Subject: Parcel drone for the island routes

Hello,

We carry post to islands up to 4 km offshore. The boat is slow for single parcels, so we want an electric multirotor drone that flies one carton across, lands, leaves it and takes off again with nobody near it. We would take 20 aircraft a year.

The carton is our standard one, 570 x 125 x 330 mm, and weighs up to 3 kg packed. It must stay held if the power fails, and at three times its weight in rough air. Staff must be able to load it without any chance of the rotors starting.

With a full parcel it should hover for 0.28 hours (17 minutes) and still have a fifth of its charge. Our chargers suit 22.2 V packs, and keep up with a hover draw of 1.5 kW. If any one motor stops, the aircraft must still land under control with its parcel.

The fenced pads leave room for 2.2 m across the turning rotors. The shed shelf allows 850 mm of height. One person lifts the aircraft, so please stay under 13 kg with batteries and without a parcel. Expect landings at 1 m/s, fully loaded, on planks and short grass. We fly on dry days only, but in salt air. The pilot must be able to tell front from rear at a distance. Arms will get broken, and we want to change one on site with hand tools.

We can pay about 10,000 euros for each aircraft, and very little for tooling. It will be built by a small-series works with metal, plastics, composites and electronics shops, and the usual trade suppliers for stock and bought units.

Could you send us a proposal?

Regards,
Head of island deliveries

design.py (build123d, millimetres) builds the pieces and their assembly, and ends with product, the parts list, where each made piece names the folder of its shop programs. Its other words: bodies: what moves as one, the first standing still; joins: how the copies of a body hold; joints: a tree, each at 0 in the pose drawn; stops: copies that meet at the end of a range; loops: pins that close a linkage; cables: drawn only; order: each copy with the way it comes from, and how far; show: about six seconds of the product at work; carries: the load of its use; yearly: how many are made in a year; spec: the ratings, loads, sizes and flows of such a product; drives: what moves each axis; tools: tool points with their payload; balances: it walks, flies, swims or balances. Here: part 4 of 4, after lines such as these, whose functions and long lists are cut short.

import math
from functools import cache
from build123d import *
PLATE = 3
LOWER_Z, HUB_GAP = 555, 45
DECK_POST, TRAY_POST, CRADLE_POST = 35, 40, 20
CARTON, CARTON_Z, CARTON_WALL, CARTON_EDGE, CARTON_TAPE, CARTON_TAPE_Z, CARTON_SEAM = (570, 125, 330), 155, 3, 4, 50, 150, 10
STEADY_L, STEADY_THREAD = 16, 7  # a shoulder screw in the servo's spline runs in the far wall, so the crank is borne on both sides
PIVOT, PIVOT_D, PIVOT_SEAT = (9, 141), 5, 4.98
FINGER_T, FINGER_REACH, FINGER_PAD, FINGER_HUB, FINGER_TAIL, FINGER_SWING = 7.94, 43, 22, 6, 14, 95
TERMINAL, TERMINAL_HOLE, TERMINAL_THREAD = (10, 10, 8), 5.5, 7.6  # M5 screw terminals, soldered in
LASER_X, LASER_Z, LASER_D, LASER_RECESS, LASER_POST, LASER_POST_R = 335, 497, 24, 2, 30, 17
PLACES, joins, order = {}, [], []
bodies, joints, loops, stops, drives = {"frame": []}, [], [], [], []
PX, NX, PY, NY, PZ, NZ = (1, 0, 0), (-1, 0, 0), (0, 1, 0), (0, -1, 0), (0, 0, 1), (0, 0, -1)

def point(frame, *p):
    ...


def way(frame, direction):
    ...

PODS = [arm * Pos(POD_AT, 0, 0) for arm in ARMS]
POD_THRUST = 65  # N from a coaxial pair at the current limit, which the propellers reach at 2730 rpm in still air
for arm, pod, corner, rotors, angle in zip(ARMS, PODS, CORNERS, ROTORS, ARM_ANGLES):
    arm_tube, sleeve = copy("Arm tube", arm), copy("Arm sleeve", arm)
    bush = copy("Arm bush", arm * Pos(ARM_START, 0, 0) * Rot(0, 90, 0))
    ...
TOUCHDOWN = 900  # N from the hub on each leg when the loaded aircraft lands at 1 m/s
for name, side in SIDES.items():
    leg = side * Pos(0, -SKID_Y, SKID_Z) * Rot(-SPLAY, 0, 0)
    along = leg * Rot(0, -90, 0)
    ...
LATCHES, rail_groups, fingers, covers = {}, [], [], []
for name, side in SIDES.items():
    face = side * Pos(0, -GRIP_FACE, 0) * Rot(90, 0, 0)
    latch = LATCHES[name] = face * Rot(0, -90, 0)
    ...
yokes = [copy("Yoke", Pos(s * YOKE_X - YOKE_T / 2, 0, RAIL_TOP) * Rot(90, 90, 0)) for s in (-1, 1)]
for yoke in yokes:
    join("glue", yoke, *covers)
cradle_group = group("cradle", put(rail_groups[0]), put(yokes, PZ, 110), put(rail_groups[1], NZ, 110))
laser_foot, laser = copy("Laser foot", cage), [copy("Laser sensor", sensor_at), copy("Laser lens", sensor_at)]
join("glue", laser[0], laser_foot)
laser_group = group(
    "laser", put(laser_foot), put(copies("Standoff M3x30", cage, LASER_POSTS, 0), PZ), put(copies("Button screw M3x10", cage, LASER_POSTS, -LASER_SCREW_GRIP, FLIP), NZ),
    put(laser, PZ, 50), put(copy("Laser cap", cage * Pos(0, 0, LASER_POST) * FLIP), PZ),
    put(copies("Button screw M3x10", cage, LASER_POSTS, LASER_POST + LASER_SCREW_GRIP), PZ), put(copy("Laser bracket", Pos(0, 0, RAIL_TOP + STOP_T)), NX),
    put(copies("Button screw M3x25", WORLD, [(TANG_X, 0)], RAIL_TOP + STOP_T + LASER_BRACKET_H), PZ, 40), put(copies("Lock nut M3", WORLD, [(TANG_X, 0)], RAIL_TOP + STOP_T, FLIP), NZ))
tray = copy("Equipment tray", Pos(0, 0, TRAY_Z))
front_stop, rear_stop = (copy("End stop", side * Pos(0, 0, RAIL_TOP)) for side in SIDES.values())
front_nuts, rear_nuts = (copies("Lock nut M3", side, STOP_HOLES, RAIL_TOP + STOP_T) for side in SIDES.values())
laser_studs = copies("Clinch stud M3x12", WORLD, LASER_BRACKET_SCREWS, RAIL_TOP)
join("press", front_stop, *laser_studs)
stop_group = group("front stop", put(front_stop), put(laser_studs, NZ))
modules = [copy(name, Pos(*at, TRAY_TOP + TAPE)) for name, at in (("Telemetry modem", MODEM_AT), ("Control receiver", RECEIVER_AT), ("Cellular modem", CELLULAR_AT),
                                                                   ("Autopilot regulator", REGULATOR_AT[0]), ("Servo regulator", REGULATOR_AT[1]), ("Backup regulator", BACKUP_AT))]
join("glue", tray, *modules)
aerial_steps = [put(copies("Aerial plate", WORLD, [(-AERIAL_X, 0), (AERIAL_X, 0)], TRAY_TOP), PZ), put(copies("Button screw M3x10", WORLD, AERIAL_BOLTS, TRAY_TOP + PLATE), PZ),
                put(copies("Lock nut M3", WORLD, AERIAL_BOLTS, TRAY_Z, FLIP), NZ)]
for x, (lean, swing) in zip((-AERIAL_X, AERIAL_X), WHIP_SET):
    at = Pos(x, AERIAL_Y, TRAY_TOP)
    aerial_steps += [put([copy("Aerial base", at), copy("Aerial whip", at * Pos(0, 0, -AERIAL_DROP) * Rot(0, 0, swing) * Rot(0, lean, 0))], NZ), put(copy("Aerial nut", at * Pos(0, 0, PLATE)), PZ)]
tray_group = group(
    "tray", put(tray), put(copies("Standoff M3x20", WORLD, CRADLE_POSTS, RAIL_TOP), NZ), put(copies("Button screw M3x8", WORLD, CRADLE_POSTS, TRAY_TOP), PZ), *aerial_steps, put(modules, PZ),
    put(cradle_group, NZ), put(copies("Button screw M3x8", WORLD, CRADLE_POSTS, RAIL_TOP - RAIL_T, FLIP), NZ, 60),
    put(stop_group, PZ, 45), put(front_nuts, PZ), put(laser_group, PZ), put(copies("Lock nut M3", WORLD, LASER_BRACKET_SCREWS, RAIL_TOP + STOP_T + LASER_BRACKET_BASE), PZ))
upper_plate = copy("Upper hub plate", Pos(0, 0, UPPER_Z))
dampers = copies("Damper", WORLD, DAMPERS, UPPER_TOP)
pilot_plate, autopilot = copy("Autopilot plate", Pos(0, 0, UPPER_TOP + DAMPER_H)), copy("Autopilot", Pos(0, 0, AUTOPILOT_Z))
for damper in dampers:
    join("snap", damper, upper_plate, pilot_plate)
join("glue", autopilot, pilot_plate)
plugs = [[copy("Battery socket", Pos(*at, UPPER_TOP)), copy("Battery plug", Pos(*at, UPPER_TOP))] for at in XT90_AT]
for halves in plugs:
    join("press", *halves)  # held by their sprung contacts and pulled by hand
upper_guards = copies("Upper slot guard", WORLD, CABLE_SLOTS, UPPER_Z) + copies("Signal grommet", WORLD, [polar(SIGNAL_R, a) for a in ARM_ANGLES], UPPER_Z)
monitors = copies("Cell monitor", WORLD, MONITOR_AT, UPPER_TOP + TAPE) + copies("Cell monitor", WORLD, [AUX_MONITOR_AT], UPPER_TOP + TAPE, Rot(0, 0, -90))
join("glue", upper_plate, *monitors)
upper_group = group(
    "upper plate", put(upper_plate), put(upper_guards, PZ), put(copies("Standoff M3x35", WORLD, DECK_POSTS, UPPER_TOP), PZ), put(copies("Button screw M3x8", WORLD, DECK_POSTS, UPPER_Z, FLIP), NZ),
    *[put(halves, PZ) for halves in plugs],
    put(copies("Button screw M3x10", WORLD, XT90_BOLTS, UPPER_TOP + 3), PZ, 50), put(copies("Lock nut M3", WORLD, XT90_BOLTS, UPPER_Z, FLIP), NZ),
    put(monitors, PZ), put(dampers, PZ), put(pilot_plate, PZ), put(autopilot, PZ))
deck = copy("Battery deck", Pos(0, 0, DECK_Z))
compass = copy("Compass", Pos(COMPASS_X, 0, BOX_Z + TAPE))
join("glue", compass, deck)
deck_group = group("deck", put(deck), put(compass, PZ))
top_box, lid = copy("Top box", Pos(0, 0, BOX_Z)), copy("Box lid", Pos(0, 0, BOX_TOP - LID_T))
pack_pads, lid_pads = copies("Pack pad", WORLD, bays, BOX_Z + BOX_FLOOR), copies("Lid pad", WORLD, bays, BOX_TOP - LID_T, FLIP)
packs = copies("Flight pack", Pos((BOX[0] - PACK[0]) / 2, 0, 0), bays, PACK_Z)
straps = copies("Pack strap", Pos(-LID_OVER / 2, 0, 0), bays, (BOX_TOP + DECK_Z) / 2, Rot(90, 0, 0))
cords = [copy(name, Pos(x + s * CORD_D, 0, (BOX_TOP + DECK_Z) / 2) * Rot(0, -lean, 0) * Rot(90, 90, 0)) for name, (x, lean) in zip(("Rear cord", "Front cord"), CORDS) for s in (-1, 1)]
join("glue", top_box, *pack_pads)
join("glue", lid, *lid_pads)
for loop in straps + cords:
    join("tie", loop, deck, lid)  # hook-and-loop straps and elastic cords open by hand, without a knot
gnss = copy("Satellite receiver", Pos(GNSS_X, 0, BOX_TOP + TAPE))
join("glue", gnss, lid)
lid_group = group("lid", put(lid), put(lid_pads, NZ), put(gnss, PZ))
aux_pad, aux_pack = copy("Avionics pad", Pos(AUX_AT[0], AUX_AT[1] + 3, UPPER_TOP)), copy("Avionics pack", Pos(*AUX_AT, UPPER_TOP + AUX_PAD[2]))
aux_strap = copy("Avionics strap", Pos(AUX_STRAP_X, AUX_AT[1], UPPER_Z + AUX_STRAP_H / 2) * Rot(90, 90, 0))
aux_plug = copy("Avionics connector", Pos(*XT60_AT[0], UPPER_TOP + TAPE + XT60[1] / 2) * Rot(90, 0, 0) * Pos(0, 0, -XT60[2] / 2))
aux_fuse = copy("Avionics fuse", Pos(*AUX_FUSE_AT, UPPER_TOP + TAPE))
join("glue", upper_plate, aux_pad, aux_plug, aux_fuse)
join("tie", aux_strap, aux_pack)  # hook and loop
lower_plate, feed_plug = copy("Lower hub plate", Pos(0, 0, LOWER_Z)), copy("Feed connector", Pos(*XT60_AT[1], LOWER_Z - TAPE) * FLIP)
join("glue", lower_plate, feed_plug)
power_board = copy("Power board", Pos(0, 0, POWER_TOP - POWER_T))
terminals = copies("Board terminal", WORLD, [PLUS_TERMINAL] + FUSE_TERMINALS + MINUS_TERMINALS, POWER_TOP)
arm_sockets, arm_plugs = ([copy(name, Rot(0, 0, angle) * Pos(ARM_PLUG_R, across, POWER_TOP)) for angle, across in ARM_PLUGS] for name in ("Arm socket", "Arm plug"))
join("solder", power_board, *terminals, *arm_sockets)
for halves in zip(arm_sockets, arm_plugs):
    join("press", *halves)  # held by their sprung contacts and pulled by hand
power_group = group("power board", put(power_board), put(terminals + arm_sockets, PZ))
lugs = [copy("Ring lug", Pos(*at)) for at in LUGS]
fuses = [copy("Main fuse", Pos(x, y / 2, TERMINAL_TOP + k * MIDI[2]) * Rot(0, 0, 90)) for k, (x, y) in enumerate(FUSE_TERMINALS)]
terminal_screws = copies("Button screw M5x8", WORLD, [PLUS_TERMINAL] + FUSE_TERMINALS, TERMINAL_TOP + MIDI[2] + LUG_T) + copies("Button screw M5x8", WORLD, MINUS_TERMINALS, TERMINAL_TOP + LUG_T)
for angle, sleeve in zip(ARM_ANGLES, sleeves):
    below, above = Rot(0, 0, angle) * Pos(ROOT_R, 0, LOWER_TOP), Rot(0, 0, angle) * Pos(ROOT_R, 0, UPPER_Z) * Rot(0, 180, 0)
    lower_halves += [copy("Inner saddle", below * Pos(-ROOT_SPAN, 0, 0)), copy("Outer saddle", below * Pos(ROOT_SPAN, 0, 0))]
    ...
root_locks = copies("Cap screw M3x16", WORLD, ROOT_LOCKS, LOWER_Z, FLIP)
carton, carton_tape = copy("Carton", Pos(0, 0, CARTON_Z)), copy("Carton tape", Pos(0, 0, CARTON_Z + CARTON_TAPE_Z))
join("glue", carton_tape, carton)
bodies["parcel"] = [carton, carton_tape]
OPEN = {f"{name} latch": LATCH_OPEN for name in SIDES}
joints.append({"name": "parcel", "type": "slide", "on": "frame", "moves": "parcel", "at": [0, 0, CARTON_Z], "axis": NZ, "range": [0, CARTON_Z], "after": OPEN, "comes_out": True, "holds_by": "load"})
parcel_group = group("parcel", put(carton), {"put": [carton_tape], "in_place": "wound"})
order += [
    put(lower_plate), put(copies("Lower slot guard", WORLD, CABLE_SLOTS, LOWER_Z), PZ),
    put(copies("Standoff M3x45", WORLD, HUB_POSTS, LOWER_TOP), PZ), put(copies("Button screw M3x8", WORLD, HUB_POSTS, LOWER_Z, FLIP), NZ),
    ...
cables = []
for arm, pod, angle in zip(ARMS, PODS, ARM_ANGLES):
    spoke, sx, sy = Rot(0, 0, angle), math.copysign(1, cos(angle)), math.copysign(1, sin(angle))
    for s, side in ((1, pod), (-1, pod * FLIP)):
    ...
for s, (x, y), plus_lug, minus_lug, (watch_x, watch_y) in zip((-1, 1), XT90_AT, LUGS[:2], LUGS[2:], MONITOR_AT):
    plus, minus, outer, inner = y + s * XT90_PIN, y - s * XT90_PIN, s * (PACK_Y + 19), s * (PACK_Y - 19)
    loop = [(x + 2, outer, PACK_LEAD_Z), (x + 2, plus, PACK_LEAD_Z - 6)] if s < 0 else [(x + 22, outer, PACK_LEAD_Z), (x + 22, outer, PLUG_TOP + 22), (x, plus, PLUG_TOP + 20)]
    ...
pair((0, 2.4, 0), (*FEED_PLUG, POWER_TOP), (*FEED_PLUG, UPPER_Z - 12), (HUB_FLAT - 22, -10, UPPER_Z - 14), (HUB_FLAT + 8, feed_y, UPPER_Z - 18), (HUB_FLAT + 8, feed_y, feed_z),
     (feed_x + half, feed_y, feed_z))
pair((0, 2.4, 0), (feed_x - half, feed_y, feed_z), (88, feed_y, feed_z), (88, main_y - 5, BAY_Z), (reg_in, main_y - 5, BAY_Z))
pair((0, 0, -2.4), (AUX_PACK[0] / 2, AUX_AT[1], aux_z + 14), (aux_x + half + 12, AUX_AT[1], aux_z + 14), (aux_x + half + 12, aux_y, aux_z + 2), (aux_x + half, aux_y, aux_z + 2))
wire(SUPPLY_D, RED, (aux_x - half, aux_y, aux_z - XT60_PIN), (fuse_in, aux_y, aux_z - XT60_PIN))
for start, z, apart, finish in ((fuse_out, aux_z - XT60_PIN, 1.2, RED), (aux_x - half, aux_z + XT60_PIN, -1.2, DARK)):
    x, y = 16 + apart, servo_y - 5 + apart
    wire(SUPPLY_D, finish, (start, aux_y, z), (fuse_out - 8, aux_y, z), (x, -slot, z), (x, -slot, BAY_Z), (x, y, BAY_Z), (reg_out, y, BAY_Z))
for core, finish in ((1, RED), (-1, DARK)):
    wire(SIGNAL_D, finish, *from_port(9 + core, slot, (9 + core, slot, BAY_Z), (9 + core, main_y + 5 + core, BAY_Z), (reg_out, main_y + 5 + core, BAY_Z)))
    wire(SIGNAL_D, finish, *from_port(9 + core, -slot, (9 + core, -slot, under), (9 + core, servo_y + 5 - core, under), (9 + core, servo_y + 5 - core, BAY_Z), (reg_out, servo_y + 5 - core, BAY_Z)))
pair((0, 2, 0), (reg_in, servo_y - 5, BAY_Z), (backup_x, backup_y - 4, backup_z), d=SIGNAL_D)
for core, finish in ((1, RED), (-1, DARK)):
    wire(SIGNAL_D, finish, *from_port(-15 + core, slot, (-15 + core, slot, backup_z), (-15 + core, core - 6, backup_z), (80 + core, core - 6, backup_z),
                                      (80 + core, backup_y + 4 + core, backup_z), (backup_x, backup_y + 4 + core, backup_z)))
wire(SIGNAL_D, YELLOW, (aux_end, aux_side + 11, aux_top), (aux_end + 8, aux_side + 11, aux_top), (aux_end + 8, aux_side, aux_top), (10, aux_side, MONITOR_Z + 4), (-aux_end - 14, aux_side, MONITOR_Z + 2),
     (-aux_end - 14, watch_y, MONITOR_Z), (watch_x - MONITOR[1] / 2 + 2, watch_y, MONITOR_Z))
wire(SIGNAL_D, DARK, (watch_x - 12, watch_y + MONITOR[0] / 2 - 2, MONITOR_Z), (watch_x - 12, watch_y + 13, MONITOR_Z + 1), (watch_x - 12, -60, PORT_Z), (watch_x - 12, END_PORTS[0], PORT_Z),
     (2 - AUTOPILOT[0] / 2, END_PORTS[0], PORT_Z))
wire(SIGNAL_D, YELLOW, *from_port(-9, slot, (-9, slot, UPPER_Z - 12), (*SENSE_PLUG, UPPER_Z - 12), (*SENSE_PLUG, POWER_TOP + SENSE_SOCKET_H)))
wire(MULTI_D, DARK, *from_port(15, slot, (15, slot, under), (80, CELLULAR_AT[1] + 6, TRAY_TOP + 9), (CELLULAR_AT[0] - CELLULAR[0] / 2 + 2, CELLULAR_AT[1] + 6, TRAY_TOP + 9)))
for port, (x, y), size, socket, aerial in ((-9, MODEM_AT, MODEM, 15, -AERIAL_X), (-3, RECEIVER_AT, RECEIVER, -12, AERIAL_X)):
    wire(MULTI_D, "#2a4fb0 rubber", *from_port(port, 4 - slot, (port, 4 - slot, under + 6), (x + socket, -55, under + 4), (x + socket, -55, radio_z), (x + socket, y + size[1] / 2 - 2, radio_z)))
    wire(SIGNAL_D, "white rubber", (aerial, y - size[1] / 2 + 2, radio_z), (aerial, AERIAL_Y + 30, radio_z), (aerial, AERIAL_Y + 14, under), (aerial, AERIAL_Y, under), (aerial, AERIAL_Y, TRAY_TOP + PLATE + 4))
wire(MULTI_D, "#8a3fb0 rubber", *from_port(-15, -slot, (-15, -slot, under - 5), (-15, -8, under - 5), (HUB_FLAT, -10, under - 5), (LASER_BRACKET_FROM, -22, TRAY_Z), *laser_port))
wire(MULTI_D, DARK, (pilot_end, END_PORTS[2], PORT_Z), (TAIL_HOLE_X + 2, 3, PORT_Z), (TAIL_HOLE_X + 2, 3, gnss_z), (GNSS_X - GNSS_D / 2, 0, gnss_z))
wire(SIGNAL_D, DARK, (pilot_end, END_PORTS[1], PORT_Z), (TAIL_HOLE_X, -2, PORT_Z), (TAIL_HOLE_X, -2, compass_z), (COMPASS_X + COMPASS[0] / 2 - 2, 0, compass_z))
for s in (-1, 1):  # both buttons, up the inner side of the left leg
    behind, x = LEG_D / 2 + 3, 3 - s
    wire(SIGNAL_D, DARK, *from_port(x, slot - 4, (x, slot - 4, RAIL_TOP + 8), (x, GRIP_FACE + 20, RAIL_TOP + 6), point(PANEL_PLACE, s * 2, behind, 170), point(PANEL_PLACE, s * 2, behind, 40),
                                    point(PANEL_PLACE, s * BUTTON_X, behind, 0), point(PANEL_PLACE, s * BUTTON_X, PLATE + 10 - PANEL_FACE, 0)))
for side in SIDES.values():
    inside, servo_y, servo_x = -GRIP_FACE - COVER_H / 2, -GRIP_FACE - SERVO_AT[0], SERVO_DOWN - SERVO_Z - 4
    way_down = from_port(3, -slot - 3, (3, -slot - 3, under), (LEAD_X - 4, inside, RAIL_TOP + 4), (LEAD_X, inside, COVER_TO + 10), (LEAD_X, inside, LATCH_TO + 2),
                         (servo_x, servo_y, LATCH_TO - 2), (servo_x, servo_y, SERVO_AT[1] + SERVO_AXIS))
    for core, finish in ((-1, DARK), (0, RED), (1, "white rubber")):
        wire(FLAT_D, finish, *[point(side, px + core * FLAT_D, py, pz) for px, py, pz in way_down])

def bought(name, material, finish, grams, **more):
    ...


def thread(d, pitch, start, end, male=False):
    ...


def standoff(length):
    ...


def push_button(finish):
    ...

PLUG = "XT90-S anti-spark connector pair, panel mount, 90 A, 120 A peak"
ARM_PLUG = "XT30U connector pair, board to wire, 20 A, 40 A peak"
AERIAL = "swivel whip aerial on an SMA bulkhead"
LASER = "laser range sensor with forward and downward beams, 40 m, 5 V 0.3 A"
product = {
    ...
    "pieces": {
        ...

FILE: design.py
        "Shoulder screw": bought("shoulder screw 4 x 5, M3, stainless", "stainless steel", "stainless steel", 1.5, threads=[thread(3, 0.5, (0, 0, 0), (0, 0, -4.5), male=True)]),
        "Steady screw": bought("shoulder screw 4 x 16, M3, stainless", "stainless steel", "stainless steel", 2.7, threads=[thread(3, 0.5, (0, 0, 0), (0, 0, -STEADY_THREAD), male=True)]),
        "Finger spacer": bought("round spacer M5 x 8, bore 5.2, outside 7, nylon", "PA6", "white plastic", 0.2),
        "Board spacer": bought("round spacer M3 x 4, bore 3.2, outside 6, nylon", "PA6", "white plastic", 0.1),
        "Flight pack": bought("lithium-polymer battery 6S 22.2 V 12 Ah 15C, with balance lead and thermistor", "lithium-polymer cells", "#c9cbd4 plastic", 1500),
        "Avionics pack": bought("lithium-polymer battery 3S 11.1 V 3 Ah, with balance lead and thermistor", "lithium-polymer cells", "#1f9a48 plastic", 220),
        "Cell monitor": bought("cell voltage and temperature monitor, 2S to 6S, serial output, 5 V 0.02 A", "circuit board in a case", "white plastic", 4),
        "Main fuse": bought("MIDI fuse 100 A 32 V, bolt-down", "copper", "tin", 5),
        "Board terminal": bought("solder-in screw terminal M5, 200 A, tinned brass", "brass", "tin", 5.8, threads=[thread(5, 0.8, (0, 0, TERMINAL[2]), (0, 0, TERMINAL[2] - TERMINAL_THREAD))]),
        "Ring lug": bought("ring terminal M5 for 6 mm2, tinned copper, crimped", "copper", "tin", 2),
        "Arm socket": bought(ARM_PLUG, "PA6", "#e0ac12 plastic", 1),
        "Arm plug": bought(ARM_PLUG, "PA6", "#e0ac12 plastic", 1),
        "Avionics fuse": bought("in-line holder with mini blade fuse 10 A 32 V", "PVC", "black plastic", 6),
        "Pack strap": bought("hook-and-loop strap 20 x 650", "fabric", "black fabric", 10),
        "Avionics strap": bought("hook-and-loop strap 20 x 200", "fabric", "black fabric", 3),
        "Rear cord": bought("elastic cord loop 3 x 500", "rubber", "black rubber", 4),
        "Front cord": bought("elastic cord loop 3 x 480", "rubber", "black rubber", 4),
        "Battery socket": bought(PLUG, "PA6", "#e0ac12 plastic", 9),
        "Battery plug": bought(PLUG, "PA6", "#e0ac12 plastic", 8),
        "Avionics connector": bought("XT60 connector pair, 30 A", "PA6", "#e8842a plastic", 7),
        "Feed connector": bought("XT60 connector pair, 30 A", "PA6", "#e0ac12 plastic", 7),
        "Damper": bought("rubber damper ball for 7 mm holes", "silicone", "blue rubber", 0.8),
        "Autopilot": bought("autopilot with inertial unit and barometer, 14 outputs on an isolated servo rail, two 5 V inputs, 2.5 W", "circuit boards in a case", "black plastic", 40),
        "Telemetry modem": bought("telemetry radio modem 868 MHz, 5 V 0.8 A", "circuit board in a case", "#1c2f6e plastic", 20),
        "Control receiver": bought("radio control receiver 2.4 GHz, 5 V 0.1 A", "circuit board in a case", "black plastic", 14),
        "Cellular modem": bought("cellular modem with inside aerial, 5 V 0.7 A", "circuit board in a case", "white plastic", 35),
        "Autopilot regulator": bought("step-down regulator module 26 V to 5.3 V 5 A", "circuit board in a case", "black plastic", 18),
        "Servo regulator": bought("step-down regulator module 13 V to 6 V 8 A", "circuit board in a case", "black plastic", 18),
        "Backup regulator": bought("step-down regulator module 13 V to 5.1 V 3 A", "circuit board in a case", "black plastic", 7),
        "Satellite receiver": bought("satellite receiver, 5 V 0.1 A", "circuit board in a case", "black plastic", 28),
        "Compass": bought("three-axis compass module, 5 V 0.01 A", "circuit board in a case", "black plastic", 3),
        "Arming button": push_button("red plastic"),
        "Load button": push_button("black plastic"),
        "Button nut": bought("panel nut M7 x 0.75", "brass", "nickel", 0.8, threads=[thread(7, 0.75, (0, 0, 0), (0, 0, 2))]),
        "Aerial base": bought(AERIAL, "brass", "black plastic", 6, threads=[thread(6.35, 0.706, (0, 0, PLATE + 4), (0, 0, 0), male=True)]),
        "Aerial whip": bought(AERIAL, "TPE", "#8f8a86 plastic", 3),
        "Aerial nut": bought("SMA panel nut 1/4-36", "brass", "brass", 0.5, threads=[thread(6.35, 0.706, (0, 0, 0), (0, 0, 2))]),
        "Laser sensor": bought(LASER, "aluminium", "dark grey paint", 25),
        "Laser lens": bought(LASER, "aluminium and glass", "#d9bfae plastic", 3),
        "Carton": bought("postal carton 570 x 125 x 330, corrugated", "card", "#f29a0a paint", 330, prop=True),
        "Carton tape": bought("gummed paper tape 50 mm", "card", "#ece6ea paint", 6, prop=True),
        **{f"Standoff M3x{n}": standoff(n) for n in (CRADLE_POST, LASER_POST, DECK_POST, TRAY_POST, HUB_GAP)},
        **{name: {"bought": "ISO4762 " + name.split()[-1], "finish": "stainless steel"} for name in PLACES if name.startswith("Cap screw")},
        **{name: {"bought": "ISO7380 " + name.split()[-1], "finish": "stainless steel"} for name in PLACES if name.startswith("Button screw")},
        **{name: {"bought": "ISO10511 " + name.split()[-1], "finish": "stainless steel"} for name in PLACES if name.startswith("Lock nut")},
        **{name: {"bought": "ISO2338 " + name.split()[-1]} for name in PLACES if name.startswith("Dowel")},
        **{name: {"bought": "STUD " + name.split()[-1]} for name in PLACES if name.startswith("Clinch stud")},
        "Tapping screw": {"bought": "TAPPING 2.2x6.5"},
    },
    "bodies": bodies,
    "joins": joins,
    "joints": joints,
    "loops": loops,
    "stops": stops,
    "drives": drives,
    "tools": [{"on": finger, "at": point(latch, PIVOT[0] - FINGER_PAD - 10, CARTON_Z, 0), "payload_kg": 1.5} for finger, latch in zip(fingers, LATCHES.values())],
    "balances": True,
    "cables": cables,
    "order": order,
    "show": [
        {"move": {d["joint"]: 1440 for d in drives[:8]}, "seconds": 2.5, "steady": True},
        {"move": OPEN | {d["joint"]: 2160 for d in drives[:8]}, "seconds": 1.2, "steady": True},
        {"move": {"parcel": CARTON_Z} | {d["joint"]: 2520 for d in drives[:8]}, "seconds": 0.7, "steady": True},
        {"move": {d["joint"]: 3600 for d in drives[:8]}, "seconds": 1.8, "steady": True},
    ],
    "carries": [{"on": fingers, "newtons": 90}],
    "spec": {"grams": 11970, "volts": 22.2, "watts": 1500, "run_hours": 0.28,
             "loads": [{"on": "Motor base-1", "newtons": POD_THRUST, "way": way(PODS[0], PZ)}, {"on": "Leg bracket-1", "newtons": TOUCHDOWN, "way": NZ}]},
}
